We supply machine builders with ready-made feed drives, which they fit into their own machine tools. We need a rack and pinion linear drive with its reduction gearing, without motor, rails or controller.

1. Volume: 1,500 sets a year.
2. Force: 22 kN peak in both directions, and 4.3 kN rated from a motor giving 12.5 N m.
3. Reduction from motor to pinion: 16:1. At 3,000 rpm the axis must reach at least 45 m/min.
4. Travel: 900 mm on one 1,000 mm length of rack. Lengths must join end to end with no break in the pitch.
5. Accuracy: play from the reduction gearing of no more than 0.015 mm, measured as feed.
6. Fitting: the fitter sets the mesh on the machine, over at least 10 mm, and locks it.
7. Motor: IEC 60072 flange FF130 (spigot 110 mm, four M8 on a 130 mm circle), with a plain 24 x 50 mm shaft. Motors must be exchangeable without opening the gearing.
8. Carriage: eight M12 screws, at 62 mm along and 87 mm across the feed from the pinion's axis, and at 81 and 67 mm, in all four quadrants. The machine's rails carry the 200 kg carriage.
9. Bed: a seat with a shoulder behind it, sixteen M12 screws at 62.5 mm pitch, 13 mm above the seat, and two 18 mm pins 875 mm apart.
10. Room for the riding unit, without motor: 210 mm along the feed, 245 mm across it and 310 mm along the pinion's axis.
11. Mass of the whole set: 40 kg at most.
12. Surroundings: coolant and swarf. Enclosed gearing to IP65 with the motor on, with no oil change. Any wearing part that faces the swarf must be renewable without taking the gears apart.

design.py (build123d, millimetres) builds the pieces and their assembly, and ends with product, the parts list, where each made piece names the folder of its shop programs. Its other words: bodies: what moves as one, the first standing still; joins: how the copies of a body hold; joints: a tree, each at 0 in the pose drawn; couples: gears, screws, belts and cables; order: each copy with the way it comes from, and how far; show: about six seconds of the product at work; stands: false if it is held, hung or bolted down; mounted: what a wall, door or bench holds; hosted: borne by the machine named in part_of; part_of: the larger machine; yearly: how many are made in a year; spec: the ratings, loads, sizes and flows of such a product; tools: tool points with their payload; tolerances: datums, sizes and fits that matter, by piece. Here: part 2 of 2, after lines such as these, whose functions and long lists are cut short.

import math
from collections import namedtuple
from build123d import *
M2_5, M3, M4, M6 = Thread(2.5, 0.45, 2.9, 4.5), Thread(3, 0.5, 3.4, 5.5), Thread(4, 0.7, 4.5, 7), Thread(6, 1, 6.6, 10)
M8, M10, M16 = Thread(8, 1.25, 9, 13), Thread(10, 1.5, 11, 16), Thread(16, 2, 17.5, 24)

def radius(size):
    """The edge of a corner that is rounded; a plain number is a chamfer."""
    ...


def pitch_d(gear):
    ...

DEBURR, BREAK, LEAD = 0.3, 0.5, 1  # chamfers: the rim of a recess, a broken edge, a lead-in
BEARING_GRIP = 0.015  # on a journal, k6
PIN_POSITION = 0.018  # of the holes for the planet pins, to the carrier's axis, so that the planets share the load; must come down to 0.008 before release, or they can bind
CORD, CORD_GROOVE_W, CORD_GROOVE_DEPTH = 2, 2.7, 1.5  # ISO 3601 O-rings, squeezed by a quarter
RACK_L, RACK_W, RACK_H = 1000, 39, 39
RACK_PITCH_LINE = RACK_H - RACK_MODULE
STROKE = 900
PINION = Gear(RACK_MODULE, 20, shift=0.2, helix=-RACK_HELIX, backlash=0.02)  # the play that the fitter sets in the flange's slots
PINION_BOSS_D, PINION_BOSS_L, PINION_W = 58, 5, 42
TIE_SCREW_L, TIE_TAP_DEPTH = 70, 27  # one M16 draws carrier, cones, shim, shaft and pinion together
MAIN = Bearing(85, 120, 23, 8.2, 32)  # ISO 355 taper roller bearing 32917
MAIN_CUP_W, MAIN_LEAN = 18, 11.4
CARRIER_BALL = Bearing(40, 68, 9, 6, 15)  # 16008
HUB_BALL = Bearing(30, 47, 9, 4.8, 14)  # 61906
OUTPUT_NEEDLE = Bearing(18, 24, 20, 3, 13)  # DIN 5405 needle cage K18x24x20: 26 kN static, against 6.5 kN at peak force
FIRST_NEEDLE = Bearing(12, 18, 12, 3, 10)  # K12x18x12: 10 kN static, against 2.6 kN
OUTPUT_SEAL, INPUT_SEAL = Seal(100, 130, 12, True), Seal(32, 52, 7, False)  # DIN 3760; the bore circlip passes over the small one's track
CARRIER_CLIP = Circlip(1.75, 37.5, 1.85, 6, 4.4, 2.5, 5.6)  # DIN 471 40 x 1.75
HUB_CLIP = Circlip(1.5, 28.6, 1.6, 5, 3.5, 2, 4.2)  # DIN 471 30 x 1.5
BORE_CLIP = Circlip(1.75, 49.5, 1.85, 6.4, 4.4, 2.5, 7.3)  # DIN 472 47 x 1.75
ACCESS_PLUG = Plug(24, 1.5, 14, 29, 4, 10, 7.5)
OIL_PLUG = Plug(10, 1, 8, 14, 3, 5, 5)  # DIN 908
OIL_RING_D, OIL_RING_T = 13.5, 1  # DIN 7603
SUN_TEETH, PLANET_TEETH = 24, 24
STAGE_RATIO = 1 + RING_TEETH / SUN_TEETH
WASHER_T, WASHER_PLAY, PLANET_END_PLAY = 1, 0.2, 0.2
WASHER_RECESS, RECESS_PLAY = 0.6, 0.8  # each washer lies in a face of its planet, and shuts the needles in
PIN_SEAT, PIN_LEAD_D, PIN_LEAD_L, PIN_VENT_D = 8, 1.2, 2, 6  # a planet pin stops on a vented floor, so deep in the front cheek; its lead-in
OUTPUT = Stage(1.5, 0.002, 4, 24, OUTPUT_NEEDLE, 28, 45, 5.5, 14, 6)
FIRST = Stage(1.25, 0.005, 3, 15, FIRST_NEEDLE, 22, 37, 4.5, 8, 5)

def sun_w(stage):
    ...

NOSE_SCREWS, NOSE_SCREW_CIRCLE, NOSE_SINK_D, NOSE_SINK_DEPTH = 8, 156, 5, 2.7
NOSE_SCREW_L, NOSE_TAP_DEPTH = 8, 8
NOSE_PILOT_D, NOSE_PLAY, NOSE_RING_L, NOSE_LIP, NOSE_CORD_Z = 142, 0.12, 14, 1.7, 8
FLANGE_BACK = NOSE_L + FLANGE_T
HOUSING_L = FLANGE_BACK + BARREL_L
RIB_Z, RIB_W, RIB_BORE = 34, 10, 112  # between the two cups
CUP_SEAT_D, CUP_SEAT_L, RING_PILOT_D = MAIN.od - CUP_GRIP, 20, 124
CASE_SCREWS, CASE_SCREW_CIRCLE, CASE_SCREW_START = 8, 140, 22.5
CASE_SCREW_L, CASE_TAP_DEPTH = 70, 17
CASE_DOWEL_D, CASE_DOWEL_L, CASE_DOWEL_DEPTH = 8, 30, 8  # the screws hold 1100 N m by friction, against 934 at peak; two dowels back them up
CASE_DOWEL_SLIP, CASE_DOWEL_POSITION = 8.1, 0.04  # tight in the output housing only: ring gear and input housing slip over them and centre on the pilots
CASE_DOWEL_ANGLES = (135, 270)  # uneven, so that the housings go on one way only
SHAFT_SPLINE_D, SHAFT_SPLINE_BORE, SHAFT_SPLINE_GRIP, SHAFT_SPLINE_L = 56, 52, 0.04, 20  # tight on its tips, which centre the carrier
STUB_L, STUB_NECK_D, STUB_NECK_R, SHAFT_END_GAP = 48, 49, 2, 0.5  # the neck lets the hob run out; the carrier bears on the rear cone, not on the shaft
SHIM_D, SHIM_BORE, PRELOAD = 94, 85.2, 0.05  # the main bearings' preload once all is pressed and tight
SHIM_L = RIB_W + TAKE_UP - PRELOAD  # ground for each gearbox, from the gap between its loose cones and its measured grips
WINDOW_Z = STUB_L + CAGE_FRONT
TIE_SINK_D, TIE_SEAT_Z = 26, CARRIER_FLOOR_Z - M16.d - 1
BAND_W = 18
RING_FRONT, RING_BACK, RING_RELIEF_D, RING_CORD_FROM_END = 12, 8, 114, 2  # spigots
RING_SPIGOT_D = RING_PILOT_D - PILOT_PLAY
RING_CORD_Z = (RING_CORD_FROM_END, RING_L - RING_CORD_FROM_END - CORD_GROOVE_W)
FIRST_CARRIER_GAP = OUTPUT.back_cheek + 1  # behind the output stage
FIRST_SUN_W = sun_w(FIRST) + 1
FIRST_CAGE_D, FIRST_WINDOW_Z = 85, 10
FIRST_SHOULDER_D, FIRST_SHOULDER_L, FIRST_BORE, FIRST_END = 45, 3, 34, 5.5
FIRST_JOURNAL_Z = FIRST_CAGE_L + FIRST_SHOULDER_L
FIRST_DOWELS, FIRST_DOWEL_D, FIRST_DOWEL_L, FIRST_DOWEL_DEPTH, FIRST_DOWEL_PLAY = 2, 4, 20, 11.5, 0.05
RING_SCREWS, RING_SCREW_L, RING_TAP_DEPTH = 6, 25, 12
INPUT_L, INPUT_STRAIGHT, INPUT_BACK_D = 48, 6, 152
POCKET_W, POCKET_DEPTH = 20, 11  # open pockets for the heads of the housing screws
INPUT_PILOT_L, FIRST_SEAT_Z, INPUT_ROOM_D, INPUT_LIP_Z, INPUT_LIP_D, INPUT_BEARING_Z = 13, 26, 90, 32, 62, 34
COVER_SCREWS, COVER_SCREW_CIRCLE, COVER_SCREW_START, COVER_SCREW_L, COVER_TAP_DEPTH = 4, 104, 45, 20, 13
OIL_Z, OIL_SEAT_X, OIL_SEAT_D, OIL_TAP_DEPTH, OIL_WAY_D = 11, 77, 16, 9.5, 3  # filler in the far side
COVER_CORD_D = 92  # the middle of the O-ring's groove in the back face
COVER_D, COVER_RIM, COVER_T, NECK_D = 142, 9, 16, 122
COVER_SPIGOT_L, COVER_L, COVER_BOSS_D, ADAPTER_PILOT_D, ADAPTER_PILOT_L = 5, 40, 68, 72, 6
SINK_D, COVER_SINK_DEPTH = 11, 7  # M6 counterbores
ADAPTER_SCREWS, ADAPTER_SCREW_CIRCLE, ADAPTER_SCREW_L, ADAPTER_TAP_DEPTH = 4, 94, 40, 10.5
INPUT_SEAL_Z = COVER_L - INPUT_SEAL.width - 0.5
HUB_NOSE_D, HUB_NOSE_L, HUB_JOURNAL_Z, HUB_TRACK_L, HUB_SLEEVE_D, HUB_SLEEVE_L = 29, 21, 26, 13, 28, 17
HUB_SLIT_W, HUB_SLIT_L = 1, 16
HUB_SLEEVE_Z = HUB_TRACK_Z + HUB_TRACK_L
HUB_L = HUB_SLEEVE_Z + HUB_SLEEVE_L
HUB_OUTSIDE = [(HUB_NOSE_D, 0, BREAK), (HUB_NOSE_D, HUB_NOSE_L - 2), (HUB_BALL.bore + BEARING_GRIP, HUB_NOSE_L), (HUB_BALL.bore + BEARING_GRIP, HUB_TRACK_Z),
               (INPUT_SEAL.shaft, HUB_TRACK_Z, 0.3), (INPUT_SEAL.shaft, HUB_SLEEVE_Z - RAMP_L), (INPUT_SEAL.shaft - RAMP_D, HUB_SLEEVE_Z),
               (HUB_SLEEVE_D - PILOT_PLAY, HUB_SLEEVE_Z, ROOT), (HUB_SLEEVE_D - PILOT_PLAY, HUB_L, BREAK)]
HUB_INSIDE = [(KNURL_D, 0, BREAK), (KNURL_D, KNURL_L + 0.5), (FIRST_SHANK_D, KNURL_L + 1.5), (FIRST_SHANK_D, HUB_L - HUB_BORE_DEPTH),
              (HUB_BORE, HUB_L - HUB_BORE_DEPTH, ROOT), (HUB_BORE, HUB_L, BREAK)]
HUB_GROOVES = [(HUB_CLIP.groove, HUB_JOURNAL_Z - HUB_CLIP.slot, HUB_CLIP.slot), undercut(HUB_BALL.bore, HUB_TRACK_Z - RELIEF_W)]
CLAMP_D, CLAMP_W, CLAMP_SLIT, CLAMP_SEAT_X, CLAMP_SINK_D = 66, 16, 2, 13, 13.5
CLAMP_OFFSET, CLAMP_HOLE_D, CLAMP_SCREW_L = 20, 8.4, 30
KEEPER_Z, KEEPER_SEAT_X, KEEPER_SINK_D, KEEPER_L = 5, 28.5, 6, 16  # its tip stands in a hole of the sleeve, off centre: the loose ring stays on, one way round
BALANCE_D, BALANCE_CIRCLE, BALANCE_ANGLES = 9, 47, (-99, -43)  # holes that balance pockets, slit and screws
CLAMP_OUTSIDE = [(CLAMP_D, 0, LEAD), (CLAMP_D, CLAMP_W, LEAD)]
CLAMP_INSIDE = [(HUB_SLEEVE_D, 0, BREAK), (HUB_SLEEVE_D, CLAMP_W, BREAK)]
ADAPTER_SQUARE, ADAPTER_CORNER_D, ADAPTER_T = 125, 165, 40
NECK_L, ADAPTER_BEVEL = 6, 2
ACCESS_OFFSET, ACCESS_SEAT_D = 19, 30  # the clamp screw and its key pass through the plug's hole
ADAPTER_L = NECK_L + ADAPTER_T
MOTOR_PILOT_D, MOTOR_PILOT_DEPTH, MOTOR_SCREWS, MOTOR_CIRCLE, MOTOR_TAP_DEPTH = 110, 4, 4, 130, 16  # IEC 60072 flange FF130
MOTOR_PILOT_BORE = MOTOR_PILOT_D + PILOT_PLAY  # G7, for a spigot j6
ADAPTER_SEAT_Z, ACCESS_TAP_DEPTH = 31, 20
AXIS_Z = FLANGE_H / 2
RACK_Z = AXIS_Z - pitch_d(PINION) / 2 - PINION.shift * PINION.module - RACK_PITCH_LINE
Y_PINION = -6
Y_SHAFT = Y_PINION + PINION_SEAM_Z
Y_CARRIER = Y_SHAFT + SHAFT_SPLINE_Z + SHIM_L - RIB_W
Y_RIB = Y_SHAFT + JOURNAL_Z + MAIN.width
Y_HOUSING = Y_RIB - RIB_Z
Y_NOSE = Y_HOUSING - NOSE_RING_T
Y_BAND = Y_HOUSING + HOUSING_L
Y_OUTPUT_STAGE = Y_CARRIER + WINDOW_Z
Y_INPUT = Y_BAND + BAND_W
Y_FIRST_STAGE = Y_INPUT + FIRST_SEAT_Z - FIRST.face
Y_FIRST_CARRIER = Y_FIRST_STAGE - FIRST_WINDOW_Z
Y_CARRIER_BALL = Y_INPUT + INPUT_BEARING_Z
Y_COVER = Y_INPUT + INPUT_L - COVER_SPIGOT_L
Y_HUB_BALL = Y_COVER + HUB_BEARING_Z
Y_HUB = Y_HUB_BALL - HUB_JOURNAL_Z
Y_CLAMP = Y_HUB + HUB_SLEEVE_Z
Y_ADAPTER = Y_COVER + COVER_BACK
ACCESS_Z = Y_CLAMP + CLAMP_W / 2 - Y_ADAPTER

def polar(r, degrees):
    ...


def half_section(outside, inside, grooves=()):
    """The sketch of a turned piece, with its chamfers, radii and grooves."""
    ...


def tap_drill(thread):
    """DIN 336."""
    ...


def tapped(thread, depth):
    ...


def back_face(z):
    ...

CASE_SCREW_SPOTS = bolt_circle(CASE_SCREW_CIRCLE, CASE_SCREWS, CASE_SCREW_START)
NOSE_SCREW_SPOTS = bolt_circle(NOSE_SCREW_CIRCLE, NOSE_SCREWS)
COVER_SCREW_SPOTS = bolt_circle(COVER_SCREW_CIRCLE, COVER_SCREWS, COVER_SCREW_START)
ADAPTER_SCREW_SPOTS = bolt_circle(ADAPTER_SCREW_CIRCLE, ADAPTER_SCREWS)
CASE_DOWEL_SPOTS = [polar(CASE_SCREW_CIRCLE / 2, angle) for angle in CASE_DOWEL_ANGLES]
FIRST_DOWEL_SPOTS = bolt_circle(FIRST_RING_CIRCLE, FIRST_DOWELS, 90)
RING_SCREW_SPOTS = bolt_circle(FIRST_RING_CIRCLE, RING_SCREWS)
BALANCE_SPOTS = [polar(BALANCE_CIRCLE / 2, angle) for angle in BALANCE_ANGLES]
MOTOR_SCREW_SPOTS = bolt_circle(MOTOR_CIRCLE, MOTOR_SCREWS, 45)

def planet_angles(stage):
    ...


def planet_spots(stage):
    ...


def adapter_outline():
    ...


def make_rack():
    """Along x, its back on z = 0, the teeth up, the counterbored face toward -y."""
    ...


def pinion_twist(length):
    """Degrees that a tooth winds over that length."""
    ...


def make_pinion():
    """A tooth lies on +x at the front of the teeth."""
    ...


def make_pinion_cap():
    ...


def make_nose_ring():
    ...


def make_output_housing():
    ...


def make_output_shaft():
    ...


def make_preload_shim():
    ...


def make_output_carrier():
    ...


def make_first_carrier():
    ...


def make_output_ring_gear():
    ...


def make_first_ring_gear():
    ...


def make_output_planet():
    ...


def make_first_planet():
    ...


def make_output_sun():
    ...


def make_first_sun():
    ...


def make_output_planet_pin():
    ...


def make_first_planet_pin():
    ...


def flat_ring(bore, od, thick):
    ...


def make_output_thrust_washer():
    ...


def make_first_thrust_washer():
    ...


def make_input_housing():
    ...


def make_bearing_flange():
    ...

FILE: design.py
def make_input_hub():
    with BuildPart() as hub:
        revolve(half_section(HUB_OUTSIDE, HUB_INSIDE, HUB_GROOVES), axis=Axis.Z)
        with BuildSketch(back_face(HUB_L)):
            Rectangle(HUB_SLIT_W, 2 * HUB_SLEEVE_D)
        extrude(amount=-HUB_SLIT_L, mode=Mode.SUBTRACT)
        with Locations(Plane((-HUB_SLEEVE_D / 2, 0, HUB_SLEEVE_Z + KEEPER_Z), z_dir=(-1, 0, 0))):
            Hole(M3.clearance / 2, HUB_SLEEVE_D / 4)
    return hub.part


def make_clamp_ring():
    seat = Plane((-CLAMP_SEAT_X, CLAMP_OFFSET, CLAMP_W / 2), z_dir=(-1, 0, 0))
    with BuildPart() as ring:
        revolve(half_section(CLAMP_OUTSIDE, CLAMP_INSIDE), axis=Axis.Z)
        with BuildSketch():
            Rectangle(CLAMP_SLIT, CLAMP_D, align=(Align.CENTER, Align.MIN))
            with Locations(*BALANCE_SPOTS):
                Circle(BALANCE_D / 2)
        extrude(amount=CLAMP_W, mode=Mode.SUBTRACT)
        with Locations(seat):
            CounterBoreHole(M8.d / 2, CLAMP_HOLE_D / 2, CLAMP_SEAT_X)
            Cylinder(CLAMP_SINK_D / 2, CLAMP_D, align=(Align.CENTER, Align.CENTER, Align.MIN), mode=Mode.SUBTRACT)
        with Locations(Plane((-CLAMP_D / 2, 0, KEEPER_Z), z_dir=(-1, 0, 0))):
            CounterBoreHole(M3.d / 2, KEEPER_SINK_D / 2, CLAMP_D / 2 - KEEPER_SEAT_X, depth=CLAMP_D / 2)
    return ring.part


def make_motor_adapter():
    side = Plane((-ADAPTER_SQUARE / 2, ACCESS_OFFSET, ACCESS_Z), z_dir=(-1, 0, 0))
    with BuildPart() as adapter:
        add(Solid.extrude(Pos(0, 0, NECK_L) * adapter_outline().face(), (0, 0, ADAPTER_T)))
        chamfer(adapter.edges().group_by(Axis.Z)[0], BREAK)
        with BuildSketch():
            Circle(NECK_D / 2)
        extrude(amount=NECK_L)
        with Locations(back_face(ADAPTER_L)):
            CounterBoreHole(ADAPTER_PILOT_D / 2, MOTOR_PILOT_BORE / 2, MOTOR_PILOT_DEPTH)
        rims = adapter.edges().group_by(Axis.Z)
        chamfer(rims[0] + rims[-1], BREAK)
        revolve(half_section([(ADAPTER_CORNER_D + 2, NECK_L - 1), (ADAPTER_CORNER_D + 2, NECK_L + ADAPTER_BEVEL + 1)], [(ADAPTER_CORNER_D - 2 * ADAPTER_BEVEL - 2, NECK_L - 1)]),
                axis=Axis.Z, mode=Mode.SUBTRACT)  # bevel on the four corners
        with Locations(back_face(ADAPTER_L)):
            with Locations(*ADAPTER_SCREW_SPOTS):
                CounterBoreHole(M6.clearance / 2, SINK_D / 2, ADAPTER_L - ADAPTER_SEAT_Z)
            with Locations(*MOTOR_SCREW_SPOTS):
                add(tapped(M8, MOTOR_TAP_DEPTH), mode=Mode.SUBTRACT)
                CounterSinkHole(M8.d / 2, M8.d / 2 + BREAK, depth=LEAD, counter_sink_angle=90)
        pilot_floor = adapter.faces().filter_by(Plane.XY).sort_by(Axis.Z)[-2]
        chamfer([edge for mouth in pilot_floor.inner_wires() for edge in mouth.edges()], BREAK)
        with Locations(side):
            CounterBoreHole(ACCESS_PLUG.d / 2, ACCESS_SEAT_D / 2, ACCESS_PLUG.thick, depth=ACCESS_TAP_DEPTH)
            chamfer(adapter.edges(Select.LAST).filter_by(GeomType.CIRCLE).sort_by(Axis.X)[0], DEBURR)
            Hole(tap_drill(ACCESS_PLUG) / 2, ADAPTER_SQUARE / 2 - CLAMP_SEAT_X)
    return adapter.part


# ================================================================ bought pieces
def main_cones():
    """Where the cones of the taper roller bearing meet, the distance from there to a roller's middle, and the roller's half angle."""
    reach = (MAIN.bore + MAIN.od) / 4 / math.sin(math.radians(MAIN_LEAN))
    return 0.47 * MAIN.width - reach * math.cos(math.radians(MAIN_LEAN)), reach, math.atan(MAIN.roller / 2 / reach)


def make_main_bearing_cup():
    """Its back, the thick end, on z = 0."""
    apex, _, half = main_cones()
    slope = math.tan(math.radians(MAIN_LEAN) + half)
    with BuildPart() as cup:
        revolve(half_section([(MAIN.od, 0, radius(1.5)), (MAIN.od, MAIN_CUP_W)], [(2 * (0.04 + (z - apex) * slope), z) for z in (0, MAIN_CUP_W)]), axis=Axis.Z)
    return cup.part


def make_main_bearing_cone():
    apex, reach, half = main_cones()
    long, low, high = 0.68 * MAIN.width, 0.13 * MAIN.width, 0.81 * MAIN.width
    small, large = (2 * ((z - apex) * math.tan(math.radians(MAIN_LEAN) - half) + 0.05) for z in (low, high))
    cage, flare = (MAIN.bore + MAIN.od) / 4 + 0.2 * MAIN.roller, 0.41 * MAIN.width * math.tan(math.radians(MAIN_LEAN))
    with BuildPart() as cone:
        with Locations((0, 0, (low + high) / 2)):
            Cone(cage - flare, cage + flare, 0.82 * MAIN.width)
            Cone(cage - flare - 1, cage + flare - 1, 0.82 * MAIN.width, mode=Mode.SUBTRACT)
        with Locations(*[Rot(0, 0, 360 * k / MAIN.count) * Pos(0, 0, apex) * Rot(0, MAIN_LEAN, 0) * Pos(0, 0, reach) for k in range(MAIN.count)]):
            Cone((reach - long / 2) * math.tan(half), (reach + long / 2) * math.tan(half), long)
        revolve(half_section([(small + 2, 0), (small + 2, low), (small, low), (large, high), (large + 6, high), (large + 6, MAIN.width)],
                             [(MAIN.bore, 0, BREAK), (MAIN.bore, MAIN.width, radius(1.5))]), axis=Axis.Z)
    return cone.part


def ball_outer_ring(b):
    middle = (b.bore + b.od) / 2
    with BuildPart() as ring:
        revolve(half_section([(b.od, 0, BREAK), (b.od, b.width, BREAK)], [(middle + 0.6 * b.roller, z) for z in (0, b.width)]), axis=Axis.Z)
        with Locations((0, 0, b.width / 2)):
            Torus(middle / 2, b.roller / 2 + 0.02, mode=Mode.SUBTRACT)
    return ring.part


def ball_inner_ring(b):
    """With its balls and their cage."""
    middle = (b.bore + b.od) / 2
    with BuildPart() as ring:
        revolve(half_section([(middle - 0.6 * b.roller, z) for z in (0, b.width)], [(b.bore, 0, 0.3), (b.bore, b.width, 0.3)]), axis=Axis.Z)
        with Locations((0, 0, b.width / 2)):
            with PolarLocations(middle / 2, b.count):
                Sphere(b.roller / 2)
        with Locations((0, 0, b.width / 2 - 0.4)):
            add(flat_ring(middle - 0.3 * b.roller, middle + 0.3 * b.roller, 0.8))
    return ring.part


def make_carrier_bearing_outer_ring():
    return ball_outer_ring(CARRIER_BALL)


def make_carrier_bearing_inner_ring():
    return ball_inner_ring(CARRIER_BALL)


def make_hub_bearing_outer_ring():
    return ball_outer_ring(HUB_BALL)


def make_hub_bearing_inner_ring():
    return ball_inner_ring(HUB_BALL)


def needles(b):
    """Rollers in a cage that holds them together; its middle on z = 0."""
    middle = (b.bore + b.roller) / 2
    with BuildPart() as cage:
        Cylinder(middle + 0.35 * b.roller, b.width)
        Cylinder(middle - 0.2 * b.roller, b.width, mode=Mode.SUBTRACT)
        with PolarLocations(middle, b.count):
            Cylinder(b.roller / 2 - 0.005, b.width - 3)
    return cage.part


def make_output_needles():
    return needles(OUTPUT_NEEDLE)


def make_first_needles():
    return needles(FIRST_NEEDLE)


def lip_seal(seal):
    """The air side on z = 0, the spring toward the oil."""
    r, h, w = seal.shaft / 2, (seal.od - seal.shaft) / 2, seal.width
    case = [(0.93, 0), (1, 0.1), (1, 0.9), (0.93, 1), (0.76, 1), (0.72, 0.95), (0.72, 0.28)]
    lip = [(0.3, 0.28), (0.25, 0.42), (0.3, 0.56), (0.3, 0.76), (0.36, 0.8), (0.36, 0.88), (0.3, 0.95), (0.23, 0.95), (0, 0.72), (0.205, 0.28), (0.22, 0)]
    with BuildPart() as ring:
        with BuildSketch(Plane.XZ):
            Polygon(*[(r + a * h, b * w) for a, b in case], *[(r + a * w, b * w) for a, b in lip], align=None)
            with Locations((r + 0.34 * w, 0.66 * w)):
                Circle(0.07 * w)
            if seal.dust_lip:
                Polygon(*[(r + a * w, b * w) for a, b in ((0.25, 0.02), (0.25, 0.2), (0, 0.1), (0, 0.04))], align=None)
        revolve(axis=Axis.Z)
    return ring.part


def make_output_seal():
    return lip_seal(OUTPUT_SEAL)


def make_input_seal():
    return lip_seal(INPUT_SEAL)


def o_ring(bore):
    with BuildPart() as ring:
        Torus((bore + CORD) / 2, CORD / 2)
    return ring.part


def make_nose_o_ring():
    return o_ring(NOSE_PILOT_D - 2 * CORD_GROOVE_DEPTH)


def make_ring_gear_o_ring():
    return o_ring(RING_PILOT_D - 2 * CORD_GROOVE_DEPTH)


def make_flange_o_ring():
    return o_ring(COVER_CORD_D - CORD)


def shaft_circlip(clip):
    inner, across = clip.groove / 2, clip.gap / 2 + clip.hole
    with BuildPart() as ring:
        with BuildSketch():
            with Locations((0, 0.2 * clip.width)):
                Circle(inner + 0.8 * clip.width)
            with Locations((-across, -0.6 * inner), (across, -0.6 * inner)):
                Rectangle(2 * clip.hole, inner + clip.lug, align=(Align.CENTER, Align.MAX))
            Circle(inner + clip.lug, mode=Mode.INTERSECT)
            Circle(inner, mode=Mode.SUBTRACT)
            Rectangle(clip.gap, 2 * inner, align=(Align.CENTER, Align.MAX), mode=Mode.SUBTRACT)
            with Locations(*[(side * across, -math.sqrt((inner + clip.lug - clip.hole) ** 2 - across**2)) for side in (-1, 1)]):
                Circle(clip.hole / 2, mode=Mode.SUBTRACT)
        extrude(amount=clip.thick)
    return ring.part


def make_carrier_circlip():
    return shaft_circlip(CARRIER_CLIP)


def make_hub_circlip():
    return shaft_circlip(HUB_CLIP)


def make_bore_circlip():
    clip = BORE_CLIP
    outer, across = clip.groove / 2, clip.gap / 2 + clip.hole
    reach = outer - clip.lug + clip.hole
    with BuildPart() as ring:
        with BuildSketch():
            Circle(outer)
            with Locations((0, -0.2 * clip.width)):
                Circle(outer - 0.8 * clip.width, mode=Mode.SUBTRACT)
            with Locations(*[(side * across, -math.sqrt(reach**2 - across**2)) for side in (-1, 1)]):
                Circle(1.1 * clip.hole)
                Circle(clip.hole / 2, mode=Mode.SUBTRACT)
            Rectangle(clip.gap, 2 * outer, align=(Align.CENTER, Align.MAX), mode=Mode.SUBTRACT)
        extrude(amount=clip.thick)
    return ring.part


def screw_plug(plug):
    """The collar's underside on z = 0, the thread toward -z."""
    neck, run_out = plug.d - 1.6 * plug.pitch, -1.5 * plug.pitch
    with BuildPart() as body:
        revolve(half_section([(plug.d, -plug.length, 0.7 * plug.pitch), (plug.d, run_out), (neck, run_out), (neck, 0), (plug.collar, 0), (plug.collar, plug.thick, BREAK)],
                             [(0, -plug.length), (0, plug.thick)]), axis=Axis.Z)
        with BuildSketch(back_face(plug.thick)):
            RegularPolygon(plug.socket / 2, 6, major_radius=False)
        extrude(amount=-plug.socket_depth, mode=Mode.SUBTRACT)
    return body.part


def make_access_plug():
    return screw_plug(ACCESS_PLUG)


def make_oil_plug():
    return screw_plug(OIL_PLUG)


def make_oil_plug_ring():
    return flat_ring(OIL_PLUG.d + 0.2, OIL_RING_D, OIL_RING_T)


def cap_screw(thread, length, key):
    """ISO 4762."""
    with BuildPart() as screw:
        revolve(half_section([(thread.d, -length, min(0.6, 0.12 * thread.d)), (thread.d, 0), (thread.head, 0), (thread.head, thread.d, 0.08 * thread.d)], [(0, -length), (0, thread.d)]), axis=Axis.Z)
        with BuildSketch(back_face(thread.d)):
            RegularPolygon(key / 2, 6, major_radius=False)
        extrude(amount=-0.55 * thread.d, mode=Mode.SUBTRACT)
    return screw.part


def make_nose_screw():
    return cap_screw(M2_5, NOSE_SCREW_L, 2)


def make_housing_screw():
    return cap_screw(M8, CASE_SCREW_L, 6)


def make_flange_screw():
    return cap_screw(M6, COVER_SCREW_L, 5)


def make_adapter_screw():
    return cap_screw(M6, ADAPTER_SCREW_L, 5)


def make_ring_screw():
    return cap_screw(M4, RING_SCREW_L, 3)


def make_clamp_screw():
    return cap_screw(M8, CLAMP_SCREW_L, 6)


def make_keeper_screw():
    return cap_screw(M3, KEEPER_L, 2.5)


def make_tie_screw():
    return cap_screw(M16, TIE_SCREW_L, 14)


def dowel(d, length):
    """ISO 2338."""
    with BuildPart() as pin:
        Cylinder(d / 2, length, align=(Align.CENTER, Align.CENTER, Align.MIN))
        chamfer(pin.edges().filter_by(GeomType.CIRCLE), d / 10)
    return pin.part


def make_housing_dowel():
    return dowel(CASE_DOWEL_D, CASE_DOWEL_L)


def make_ring_dowel():
    return dowel(FIRST_DOWEL_D, FIRST_DOWEL_L)


# ================================================================ assembly
def at(y, spot=(0, 0), turn=0, flip=False):
    """A place on the gearbox: the piece's z points to the motor (flipped: to the pinion), its y down."""
    return Pos(0, y, AXIS_Z) * Rot(-90, 0, 0) * Pos(*spot) * Rot(0, 0, turn) * Rot(180 * flip, 0, 0)


def planet_places(stage, y, turn=0):
    return [at(y, spot, turn) for spot in planet_spots(stage)]


def washer_places(stage, y):
    return planet_places(stage, y) + planet_places(stage, y + stage.face - WASHER_T)


def needle_places(stage, y):
    return planet_places(stage, y + stage.face / 2)


if __name__ == "__main__":
    planet_inset, half_tooth = WASHER_T - WASHER_RECESS + PLANET_END_PLAY / 2, 180 / PLANET_TEETH
    pinion_turn = 90 + 180 / PINION.teeth - pinion_twist(RACK_W / 2 - Y_PINION - PINION_BOSS_L)  # a gap meets the rack's middle tooth
    left, right = Rot(0, -90, 0), Rot(0, 90, 0)
    hub_ball_places = [at(Y_HUB_BALL), at(Y_HUB_BALL + HUB_BALL.width)]

    def copies(piece, places):
        return [place * piece for place in places]

    assembly = Compound(children=[
        Pos(0, RACK_W / 2, RACK_Z) * make_rack(),  # Rack-1
        at(Y_PINION, turn=pinion_turn) * make_pinion(),  # Pinion-1
        at(Y_PINION) * make_pinion_cap(),  # Pinion cap-1
        at(Y_HOUSING) * make_output_housing(),  # Output housing-1
        at(Y_NOSE) * make_nose_ring(),  # Nose ring-1
        *copies(make_nose_screw(), [at(Y_NOSE + NOSE_SINK_DEPTH, spot, flip=True) for spot in NOSE_SCREW_SPOTS]),  # Nose screw
        at(Y_NOSE + NOSE_LIP) * make_output_seal(),  # Output seal-1
        at(Y_NOSE + NOSE_CORD_Z + CORD_GROOVE_W / 2) * make_nose_o_ring(),  # Nose O-ring-1
        at(Y_SHAFT) * make_output_shaft(),  # Output shaft-1
        at(Y_RIB) * make_preload_shim(),  # Preload shim-1
        *copies(make_main_bearing_cup(), [at(Y_RIB, flip=True), at(Y_RIB + RIB_W)]),  # Main bearing cup
        *copies(make_main_bearing_cone(), [at(Y_RIB, flip=True), at(Y_RIB + SHIM_L)]),  # Main bearing cone
        at(Y_CARRIER) * make_output_carrier(),  # Output carrier-1
        at(Y_CARRIER + TIE_SEAT_Z) * make_tie_screw(),  # Tie screw-1
        *copies(make_output_planet(), planet_places(OUTPUT, Y_OUTPUT_STAGE + planet_inset, half_tooth)),  # Output planet
        *copies(make_output_needles(), needle_places(OUTPUT, Y_OUTPUT_STAGE)),  # Output needles
        *copies(make_output_thrust_washer(), washer_places(OUTPUT, Y_OUTPUT_STAGE)),  # Output thrust washer
        *copies(make_output_planet_pin(), planet_places(OUTPUT, Y_OUTPUT_STAGE - PIN_SEAT)),  # Output planet pin
        at(Y_BAND - RING_FRONT) * make_output_ring_gear(),  # Output ring gear-1
        *copies(make_ring_gear_o_ring(), [at(Y_BAND - RING_FRONT + z + CORD_GROOVE_W / 2) for z in RING_CORD_Z]),  # Ring gear O-ring
        *copies(make_housing_dowel(), [at(Y_BAND + (BAND_W - CASE_DOWEL_L) / 2, spot) for spot in CASE_DOWEL_SPOTS]),  # Housing dowel
        at(Y_FIRST_CARRIER - FIRST_CARRIER_GAP - sun_w(OUTPUT)) * make_output_sun(),  # Output sun-1
        at(Y_FIRST_CARRIER) * make_first_carrier(),  # First carrier-1
        *copies(make_first_planet(), planet_places(FIRST, Y_FIRST_STAGE + planet_inset, half_tooth)),  # First planet
        *copies(make_first_needles(), needle_places(FIRST, Y_FIRST_STAGE)),  # First needles
        *copies(make_first_thrust_washer(), washer_places(FIRST, Y_FIRST_STAGE)),  # First thrust washer
        *copies(make_first_planet_pin(), planet_places(FIRST, Y_FIRST_STAGE - PIN_SEAT)),  # First planet pin
        at(Y_FIRST_STAGE) * make_first_ring_gear(),  # First ring gear-1
        *copies(make_ring_dowel(), [at(Y_INPUT + FIRST_SEAT_Z - FIRST_DOWEL_L / 2, spot) for spot in FIRST_DOWEL_SPOTS]),  # Ring dowel
        *copies(make_ring_screw(), [at(Y_FIRST_STAGE, spot, flip=True) for spot in RING_SCREW_SPOTS]),  # Ring screw
        at(Y_INPUT) * make_input_housing(),  # Input housing-1
        *copies(make_housing_screw(), [at(Y_INPUT + INPUT_L - POCKET_DEPTH, spot) for spot in CASE_SCREW_SPOTS]),  # Housing screw
        at(Y_INPUT + OIL_Z, (OIL_SEAT_X, 0)) * right * make_oil_plug_ring(),  # Oil plug ring-1
        at(Y_INPUT + OIL_Z, (OIL_SEAT_X + OIL_RING_T, 0)) * right * make_oil_plug(),  # Oil plug-1
        at(Y_CARRIER_BALL) * make_carrier_bearing_outer_ring(),  # Carrier bearing outer ring-1
        at(Y_CARRIER_BALL) * make_carrier_bearing_inner_ring(),  # Carrier bearing inner ring-1
        at(Y_CARRIER_BALL + CARRIER_BALL.width) * make_carrier_circlip(),  # Carrier circlip-1

        at(Y_COVER) * make_bearing_flange(),  # Bearing flange-1
        at(Y_INPUT + INPUT_L - CORD_GROOVE_DEPTH / 2) * make_flange_o_ring(),  # Flange O-ring-1
        *copies(make_flange_screw(), [at(Y_ADAPTER - COVER_SINK_DEPTH, spot) for spot in COVER_SCREW_SPOTS]),  # Flange screw
        *copies(make_hub_bearing_outer_ring(), hub_ball_places),  # Hub bearing outer ring
        *copies(make_hub_bearing_inner_ring(), hub_ball_places),  # Hub bearing inner ring
        at(Y_HUB_BALL - HUB_CLIP.thick) * make_hub_circlip(),  # Hub circlip-1
        at(Y_HUB_BALL + 2 * HUB_BALL.width) * make_bore_circlip(),  # Bore circlip-1
        at(Y_COVER + INPUT_SEAL_Z + INPUT_SEAL.width, flip=True) * make_input_seal(),  # Input seal-1
        at(Y_HUB) * make_input_hub(),  # Input hub-1
        at(Y_HUB - FIRST_SUN_W) * make_first_sun(),  # First sun-1
        at(Y_CLAMP) * make_clamp_ring(),  # Clamp ring-1
        at(Y_CLAMP + CLAMP_W / 2, (-CLAMP_SEAT_X, CLAMP_OFFSET)) * left * make_clamp_screw(),  # Clamp screw-1
        at(Y_CLAMP + KEEPER_Z, (-KEEPER_SEAT_X, 0)) * left * make_keeper_screw(),  # Keeper screw-1
        at(Y_ADAPTER) * make_motor_adapter(),  # Motor adapter-1
        *copies(make_adapter_screw(), [at(Y_ADAPTER + ADAPTER_SEAT_Z, spot) for spot in ADAPTER_SCREW_SPOTS]),  # Adapter screw
        at(Y_ADAPTER + ACCESS_Z, (ACCESS_PLUG.thick - ADAPTER_SQUARE / 2, ACCESS_OFFSET)) * left * Rot(0, 0, 90) * make_access_plug(),  # Access plug-1
    ])


# ================================================================ product
def named(piece, count):
    return [f"{piece}-{k + 1}" for k in range(count)]


def made(folder, material, finish, **more):
    return {"folder": folder, "material": material, "finish": finish, **more}


def bought(name, material, finish, grams, **more):
    return {"bought": name, "material": material, "finish": finish, "grams": grams, **more}


def male_thread(plug):
    return {"threads": [{"male": True, "d": plug.d, "pitch": plug.pitch, "from": [0, 0, -1.5 * plug.pitch], "to": [0, 0, -plug.length]}]}


def dowel_holes(face_z, pilot, hole_z, size):
    return {"datums": [[CASE_SCREW_CIRCLE / 2, 0, face_z], list(pilot)],
            "features": [{"at": [round(x, 3), round(y, 3), hole_z], "size": size, "position": CASE_DOWEL_POSITION} for x, y in CASE_DOWEL_SPOTS]}


def planet_holes(stage, window_z, *datums):
    cheeks = (window_z - PIN_SEAT / 2, window_z + stage.face + stage.back_cheek / 2)
    return {"datums": [list(datum) for datum in datums],
            "features": [{"at": [round(x, 3), round(y, 3), z], "size": "JS7", "position": PIN_POSITION} for x, y in planet_spots(stage) for z in cheeks]}


def put(way, travel, *copies):
    return {"put": list(copies), "from": list(way), "travel": travel}


def hinge(name, on, y, spot=(0, 0), **more):
    return {"name": name, "type": "hinge", "on": on, "moves": name, "at": [spot[0], y, AXIS_Z - spot[1]], "axis": [0, 1, 0], **more}


def stage_bodies(stage, word):
    return {f"{word.lower()} planet {k}": [f"{word} planet-{k}"] for k in range(1, stage.planets + 1)}


def stage_riders(stage, word):
    return [f"{word} carrier-1", *named(f"{word} planet pin", stage.planets), *named(f"{word} needles", stage.planets), *named(f"{word} thrust washer", 2 * stage.planets)]


def stage_joins(stage, word):
    return [[pin, f"{word} carrier-1", "press"] for pin in named(f"{word} planet pin", stage.planets)]


def stage_joints(stage, word, carrier, y):
    return [hinge(f"{word.lower()} planet {k + 1}", carrier, y + stage.face / 2, spot) for k, spot in enumerate(planet_spots(stage))]


def stage_couples(stage, word, sun, carrier):
    spin = -(1 - 1 / STAGE_RATIO) * SUN_TEETH / PLANET_TEETH
    return [{"follows": carrier, "drive": sun, "ratio": 1 / STAGE_RATIO, "between": [f"{word} planet-1", f"{word} sun-1"], "planet": True},
            *[{"follows": f"{word.lower()} planet {k}", "drive": sun, "ratio": spin, "between": [f"{word} planet-{k}", f"{word} sun-1"], "planet": True} for k in range(1, stage.planets + 1)]]


def stage_steps(stage, word):
    """A planet takes its needles, and a washer in each recess, stuck with grease; it slides into its window as one, and its pin is pressed home at once."""
    steps = [{"put": [f"{word} carrier-1"]}]
    for k, angle in enumerate(planet_angles(stage), 1):
        x, down = polar(1, angle)
        way, group = (round(x, 4), 0, round(-down, 4)), f"{word.lower()} planet {k}"
        filling = [put(AHEAD, 10, f"{word} thrust washer-{k}"), put(BEHIND, 30, f"{word} needles-{k}"), put(BEHIND, 10, f"{word} thrust washer-{k + stage.planets}")]
        steps += [{"group": group, "steps": [{"put": [f"{word} planet-{k}"]}, *filling]}, put(way, 45, f"@{group}"), put(BEHIND, 60, f"{word} planet pin-{k}")]
    return steps


AHEAD, BEHIND, LEFT, RIGHT = (0, -1, 0), (0, 1, 0), (-1, 0, 0), (1, 0, 0)
CASE_STEEL, TOUGH_STEEL, ALUMINIUM, BEARING_STEEL = "case-hardening steel 16MnCr5", "alloy steel 42CrMo4", "aluminium 6061-T6", "bearing steel 100Cr6"
NITRIDING_STEEL = "nitriding steel 31CrMoV9"  # tempered to 33 to 38 HRC as bar
BRIGHT = "#d0d3d6 ground steel"
CASE_DOWELS = named("Housing dowel", len(CASE_DOWEL_ANGLES))
FEED_PER_DEGREE = math.pi * pitch_d(PINION) / 360
INPUT_SWING = STROKE / 2 / FEED_PER_DEGREE * STAGE_RATIO**2  # degrees at the motor for half the stroke
MOTOR_TORQUE, RATED_FEED, PEAK_FEED = 12.5, 4300, 22000  # N m; N after losses; N
MOVED_KG = 200  # carriage and work, whose weight lies on the machine's rails
MESH = [0, RACK_W / 2, RACK_Z + RACK_PITCH_LINE]

PIECES = {
    "Rack": made("rack", CASE_STEEL, BRIGHT),
    "Pinion": made("pinion", CASE_STEEL, BRIGHT),
    "Pinion cap": made("pinion_cap", ALUMINIUM, "#565b66 anodised aluminium"),
    "Output housing": made("output_housing", "ductile iron", "zinc steel"),
    "Nose ring": made("nose_ring", "steel C45", "zinc steel"),
    "Output shaft": made("output_shaft", CASE_STEEL, BRIGHT),  # hard on its track only: the neck welds without preheat
    "Preload shim": made("preload_shim", "steel C45", "ground steel"),
    "Output carrier": made("output_carrier", TOUGH_STEEL, "steel"),
    "Output ring gear": made("output_ring_gear", TOUGH_STEEL, "#0a1f78 paint", inside="steel"),
    "Output planet": made("output_planet", NITRIDING_STEEL, "ground steel"),
    "Output sun": made("output_sun", NITRIDING_STEEL, "ground steel"),
    "Output planet pin": made("output_planet_pin", BEARING_STEEL, "ground steel"),
    "Output thrust washer": made("output_thrust_washer", "spring steel", "bright steel"),
    "First carrier": made("first_carrier", TOUGH_STEEL, "steel"),
    "First ring gear": made("first_ring_gear", TOUGH_STEEL, "steel"),
    "First planet": made("first_planet", NITRIDING_STEEL, "ground steel"),
    "First sun": made("first_sun", NITRIDING_STEEL, "ground steel"),
    "First planet pin": made("first_planet_pin", BEARING_STEEL, "ground steel"),
    "First thrust washer": made("first_thrust_washer", "spring steel", "bright steel"),
    "Input housing": made("input_housing", ALUMINIUM, "anodised aluminium"),
    "Bearing flange": made("bearing_flange", ALUMINIUM, "anodised aluminium"),
    "Input hub": made("input_hub", TOUGH_STEEL, "ground steel"),
    "Clamp ring": made("clamp_ring", TOUGH_STEEL, "blackened steel"),
    "Motor adapter": made("motor_adapter", ALUMINIUM, "anodised aluminium"),
    "Main bearing cup": bought("taper roller bearing 32917, 85 x 120 x 23", BEARING_STEEL, "ground steel", 250),
    "Main bearing cone": bought("taper roller bearing 32917, 85 x 120 x 23", BEARING_STEEL, "ground steel", 540),
    "Carrier bearing outer ring": bought("deep groove ball bearing 16008, 40 x 68 x 9", BEARING_STEEL, "ground steel", 65),
    "Carrier bearing inner ring": bought("deep groove ball bearing 16008, 40 x 68 x 9", BEARING_STEEL, "ground steel", 62),
    "Hub bearing outer ring": bought("deep groove ball bearing 61906, 30 x 47 x 9", BEARING_STEEL, "ground steel", 24),
    "Hub bearing inner ring": bought("deep groove ball bearing 61906, 30 x 47 x 9", BEARING_STEEL, "ground steel", 25),
    "Output needles": bought("needle roller and cage bearing K18x24x20, 18 x 24 x 20", BEARING_STEEL, "bright steel", 19),
    "First needles": bought("needle roller and cage bearing K12x18x12, 12 x 18 x 12", BEARING_STEEL, "bright steel", 6),
    "Output seal": bought("rotary shaft seal 100 x 130 x 12, type AS with dust lip, FKM", "rubber FKM", "black rubber", 130),
    "Input seal": bought("rotary shaft seal 32 x 52 x 7, type A, FKM", "rubber FKM", "black rubber", 18),
    "Nose O-ring": {"bought": "ORING 139x2", "material": "rubber NBR"},
    "Ring gear O-ring": {"bought": "ORING 121x2", "material": "rubber NBR"},
    "Flange O-ring": {"bought": "ORING 90x2", "material": "rubber NBR"},
    "Carrier circlip": bought("shaft circlip DIN 471 40 x 1.75, groove 37.5 x 1.85", "spring steel", "blackened spring steel", 6),
    "Hub circlip": bought("shaft circlip DIN 471 30 x 1.5, groove 28.6 x 1.6", "spring steel", "blackened spring steel", 3.2),
    "Bore circlip": bought("bore circlip DIN 472 47 x 1.75, groove 49.5 x 1.85", "spring steel", "blackened spring steel", 6.5),
    "Access plug": bought("screw plug M24x1.5, steel, hexagon socket 10", "mild steel S235", "zinc steel", 60, **male_thread(ACCESS_PLUG)),
    "Oil plug": bought("screw plug DIN908 M10x1, steel, hexagon socket 5", "mild steel S235", "zinc steel", 7.3, **male_thread(OIL_PLUG)),
    "Oil plug ring": bought("flat sealing ring DIN 7603 10 x 13.5 x 1, copper, for M10", "copper", "copper", 0.6),
    # All screws but the clamp's go in with locking compound; the housing screws take 16 kN each on their aluminium seats.
    "Nose screw": {"bought": f"ISO4762 M2.5x{NOSE_SCREW_L}", "finish": "zinc steel"},
    "Housing screw": {"bought": f"ISO4762 M8x{CASE_SCREW_L}", "finish": "zinc steel"},
    "Flange screw": {"bought": f"ISO4762 M6x{COVER_SCREW_L}"},
    "Adapter screw": {"bought": f"ISO4762 M6x{ADAPTER_SCREW_L}"},
    "Ring screw": {"bought": f"ISO4762 M4x{RING_SCREW_L}"},
    "Clamp screw": {"bought": f"ISO4762 M8x{CLAMP_SCREW_L}"},  # class 12.9, tightened to 25 N m once the motor's shaft is in: it grips over 100 N m, with 370 MPa in the lug
    "Keeper screw": {"bought": f"ISO4762 M3x{KEEPER_L}"},
    "Tie screw": {"bought": f"ISO4762 M16x{TIE_SCREW_L}"},  # class 12.9, 80 kN: it holds the preload and keeps the weld in compression; the spline takes the torque
    "Housing dowel": {"bought": f"ISO2338 {CASE_DOWEL_D}x{CASE_DOWEL_L}"},
    "Ring dowel": {"bought": f"ISO2338 {FIRST_DOWEL_D}x{FIRST_DOWEL_L}"},
}

product = {
    "name": "Rack and pinion linear drive",
    "yearly": 1500,
    "part_of": "feed axis of a machine tool, with its bed, rails, carriage and servo motor",
    "stands": False,
    "mounted": ["Rack-1"],  # on the bed; the output housing is screwed to the carriage, which moves
    "pieces": PIECES,
    "bodies": {
        "rack": ["Rack-1"],
        "gearbox": ["Output housing-1", "Nose ring-1", *named("Nose screw", NOSE_SCREWS), "Output seal-1", "Nose O-ring-1", *named("Main bearing cup", 2),
                    "Output ring gear-1", *named("Ring gear O-ring", 2), *CASE_DOWELS, "Input housing-1", *named("Housing screw", CASE_SCREWS), "Oil plug-1", "Oil plug ring-1",
                    "First ring gear-1", *named("Ring dowel", FIRST_DOWELS), *named("Ring screw", RING_SCREWS), "Carrier bearing outer ring-1",
                    "Bearing flange-1", "Flange O-ring-1", *named("Flange screw", COVER_SCREWS),
                    *named("Hub bearing outer ring", 2), "Bore circlip-1", "Input seal-1", "Motor adapter-1", *named("Adapter screw", ADAPTER_SCREWS), "Access plug-1"],
        "output": [*stage_riders(OUTPUT, "Output"), "Pinion-1", "Pinion cap-1", "Output shaft-1", "Tie screw-1", "Preload shim-1", *named("Main bearing cone", 2)],
        "first carrier": [*stage_riders(FIRST, "First"), "Output sun-1", "Carrier bearing inner ring-1", "Carrier circlip-1"],
        "input": ["Input hub-1", "First sun-1", *named("Hub bearing inner ring", 2), "Hub circlip-1", "Clamp ring-1", "Clamp screw-1", "Keeper screw-1"],
        **stage_bodies(OUTPUT, "Output"),
        **stage_bodies(FIRST, "First"),
    },
    "joins": [
        ["Pinion-1", "Output shaft-1", "press"],
        ["Pinion-1", "Output shaft-1", "weld"],  # one radial laser pass, right through the 7.5 wall of the soft hub and neck
        ["Output carrier-1", "Output shaft-1", "press"],  # a spline, tight on its tips
        ["Pinion cap-1", "Pinion-1", "press"],
        *[[cone, "Output shaft-1", "press"] for cone in named("Main bearing cone", 2)],
        *[[cup, "Output housing-1", "press"] for cup in named("Main bearing cup", 2)],
        ["Output seal-1", "Nose ring-1", "press"],
        *[[pin, "Output housing-1", "press"] for pin in CASE_DOWELS],
        *stage_joins(OUTPUT, "Output"),
        *stage_joins(FIRST, "First"),
        ["Output sun-1", "First carrier-1", "press"],  # a spline, tight on its tips
        ["Carrier bearing inner ring-1", "First carrier-1", "press"],
        ["Carrier circlip-1", "First carrier-1", "snap"],  # all three circlips are sprung into their grooves with pliers
        *[[pin, "Input housing-1", "press"] for pin in named("Ring dowel", FIRST_DOWELS)],
        ["First sun-1", "Input hub-1", "press"],  # knurled
        *[[ring, "Input hub-1", "press"] for ring in named("Hub bearing inner ring", 2)],
        ["Hub circlip-1", "Input hub-1", "snap"],
        ["Bore circlip-1", "Bearing flange-1", "snap"],
        ["Input seal-1", "Bearing flange-1", "press"],
        ["Clamp ring-1", "Input hub-1", "clamp"],
    ],
    "joints": [
        # The machine's rails guide the feed and its buffers end it; the slots let a fitter set the mesh once, which is no joint here
        {"name": "feed", "type": "slide", "on": "rack", "moves": "gearbox", "at": MESH, "axis": [1, 0, 0], "range": [-STROKE / 2, STROKE / 2], "hosted": True},
        hinge("input", "gearbox", Y_HUB_BALL + HUB_BALL.width, range=[-INPUT_SWING, INPUT_SWING]),  # it turns without end; this is one rack's length
        hinge("first carrier", "gearbox", Y_CARRIER_BALL + CARRIER_BALL.width / 2),
        hinge("output", "gearbox", Y_RIB + RIB_W / 2),
        *stage_joints(FIRST, "First", "first carrier", Y_FIRST_STAGE),
        *stage_joints(OUTPUT, "Output", "output", Y_OUTPUT_STAGE),
    ],
    "couples": [
        *stage_couples(FIRST, "First", "input", "first carrier"),
        *stage_couples(OUTPUT, "Output", "first carrier", "output"),
        {"follows": "feed", "drive": "output", "ratio": FEED_PER_DEGREE, "between": ["Rack-1", "Pinion-1"]},
    ],
    "order": [
        {"group": "pinion shaft", "steps": [
            {"put": ["Output shaft-1"]},
            put(AHEAD, 40, "Pinion-1"),  # welded now, with a shield over the track; then washed and tested for cracks
            put(AHEAD, 15, "Pinion cap-1"),
            put(BEHIND, 70, "Main bearing cone-1"),
            put(BEHIND, 50, "Preload shim-1")]},
        {"put": ["Output housing-1"]},
        put(AHEAD, 50, "Main bearing cup-1"),
        put(BEHIND, 60, "Main bearing cup-2"),
        put(AHEAD, 90, "@pinion shaft"),
        put(BEHIND, 60, "Main bearing cone-2"),
        {"group": "output cage", "steps": stage_steps(OUTPUT, "Output")},
        put(BEHIND, 80, "@output cage"),
        put(BEHIND, 130, "Tie screw-1"),
        {"group": "nose", "steps": [{"put": ["Nose ring-1"]}, put(BEHIND, 20, "Output seal-1"), put(BEHIND, 20, "Nose O-ring-1")]},
        put(AHEAD, 90, "@nose"),  # a fitting sleeve takes the lips over the pinion and up on the track; a worn seal comes off the same way
        put(AHEAD, 20, *named("Nose screw", NOSE_SCREWS)),
        put(BEHIND, 15, *CASE_DOWELS),
        {"group": "blue ring", "steps": [{"put": ["Output ring gear-1"]}, put(AHEAD, 15, "Ring gear O-ring-1"), put(BEHIND, 15, "Ring gear O-ring-2")]},
        put(BEHIND, 50, "@blue ring"),
        {"group": "first stage", "steps": [
            {"put": ["Input housing-1"]},
            put(AHEAD, 50, *named("Ring dowel", FIRST_DOWELS)),
            put(AHEAD, 40, "First ring gear-1"),
            put(AHEAD, 50, *named("Ring screw", RING_SCREWS)),  # tightened once the carrier is in and has turned a few times, so that the planets centre the ring gear
            {"group": "first cage", "steps": [*stage_steps(FIRST, "First"), put(AHEAD, 30, "Output sun-1")]},
            put(AHEAD, 70, "@first cage"),
            put(BEHIND, 25, "Carrier bearing outer ring-1", "Carrier bearing inner ring-1"),
            put(BEHIND, 15, "Carrier circlip-1")]},
        put(BEHIND, 60, "@first stage"),
        put(BEHIND, 90, *named("Housing screw", CASE_SCREWS)),  # tightened after some turns of the pinion, in which the planets centre the ring gear
        put(BEHIND, 15, "Flange O-ring-1"),
        {"group": "input side", "steps": [
            {"put": ["Bearing flange-1"]},
            {"group": "hub", "steps": [
                {"put": ["Input hub-1"]},
                put(AHEAD, 50, "Hub bearing outer ring-2", "Hub bearing inner ring-2"),
                put(AHEAD, 50, "Hub bearing outer ring-1", "Hub bearing inner ring-1"),
                put(AHEAD, 35, "Hub circlip-1"),
                put(AHEAD, 35, "First sun-1")]},
            put(BEHIND, 80, "@hub"),
            put(BEHIND, 40, "Bore circlip-1"),
            put(BEHIND, 40, "Input seal-1")]},
        put(BEHIND, 50, "@input side"),
        put(BEHIND, 60, *named("Flange screw", COVER_SCREWS)),  # tightened after some turns of the hub, in which the planets centre the sun
        put(RIGHT, 15, "Oil plug ring-1"),  # after a leak test and the oil, which is no piece here
        put(RIGHT, 20, "Oil plug-1"),
        put(BEHIND, 30, "Clamp ring-1"),
        put(LEFT, 30, "Keeper screw-1"),
        put(BEHIND, 50, "Motor adapter-1"),
        put(BEHIND, 70, *named("Adapter screw", ADAPTER_SCREWS)),
        put(LEFT, 100, "Clamp screw-1"),
        put(LEFT, 30, "Access plug-1"),
        put((0, 0, -1), 20, "Rack-1"),  # on the machine the rack is fixed first, and the gearbox slides into mesh
    ],
    "tools": [{"on": "Output housing-1", "at": [0, Y_HOUSING + FLANGE_BACK, AXIS_Z], "payload_kg": MOVED_KG}],  # the flange pushes this mass and doesn't bear it
    "show": [
        {"move": {"input": 0.8 * INPUT_SWING}, "seconds": 1.6},
        {"move": {"input": -0.8 * INPUT_SWING}, "seconds": 2.8},
        {"move": {"input": 0}, "seconds": 1.6},
    ],
    "tolerances": {  # each pair of dowel holes is reamed in one set-up, clocked on the pilot; datums: the joint's face, then that pilot
        "Output housing": dowel_holes(HOUSING_L, (RING_PILOT_D / 2, 0, HOUSING_L - RING_FRONT / 2), HOUSING_L - CASE_DOWEL_DEPTH / 2, "H7"),
        "Output ring gear": dowel_holes(RING_FRONT, (RING_SPIGOT_D / 2, 0, RING_FRONT / 2), RING_FRONT + BAND_W / 2, "H10"),
        "Input housing": dowel_holes(0, (RING_PILOT_D / 2, 0, RING_BACK / 2), CASE_DOWEL_DEPTH / 2, "H10"),
        # A carrier's pin holes are fine-bored in one set-up; datums: the shoulder for its bearing, then what centres it
        "Output carrier": planet_holes(OUTPUT, WINDOW_Z, (SHIM_D / 2, 0, STUB_L), ((SHAFT_SPLINE_D + SHAFT_SPLINE_GRIP) / 2, 0, SHAFT_SPLINE_L / 2)),
        "First carrier": planet_holes(FIRST, FIRST_WINDOW_Z, (FIRST_SHOULDER_D / 2 - LEAD, 0, FIRST_JOURNAL_Z), ((CARRIER_BALL.bore + BEARING_GRIP) / 2, 0, FIRST_JOURNAL_Z + CARRIER_BALL.width / 2)),
    },
    "spec": {
        "grams": 35300,
        "ip": 65,  # with the motor on, which closes the adapter
        "mates": [["Motor adapter-1", f"PCD {MOTOR_CIRCLE}"]],
        "work": [{"drive": "input", "by": "motor", "out": "feed", "travel": STROKE, "newtons": RATED_FEED, "rated": 1000 * MOTOR_TORQUE}],
        "loads": [{"joint": "output", "newton_metres": round(PEAK_FEED * pitch_d(PINION) / 2000)}, {"on": "Pinion-1", "newtons": PEAK_FEED, "way": [1, 0, 0], "at": MESH}],
    },
}
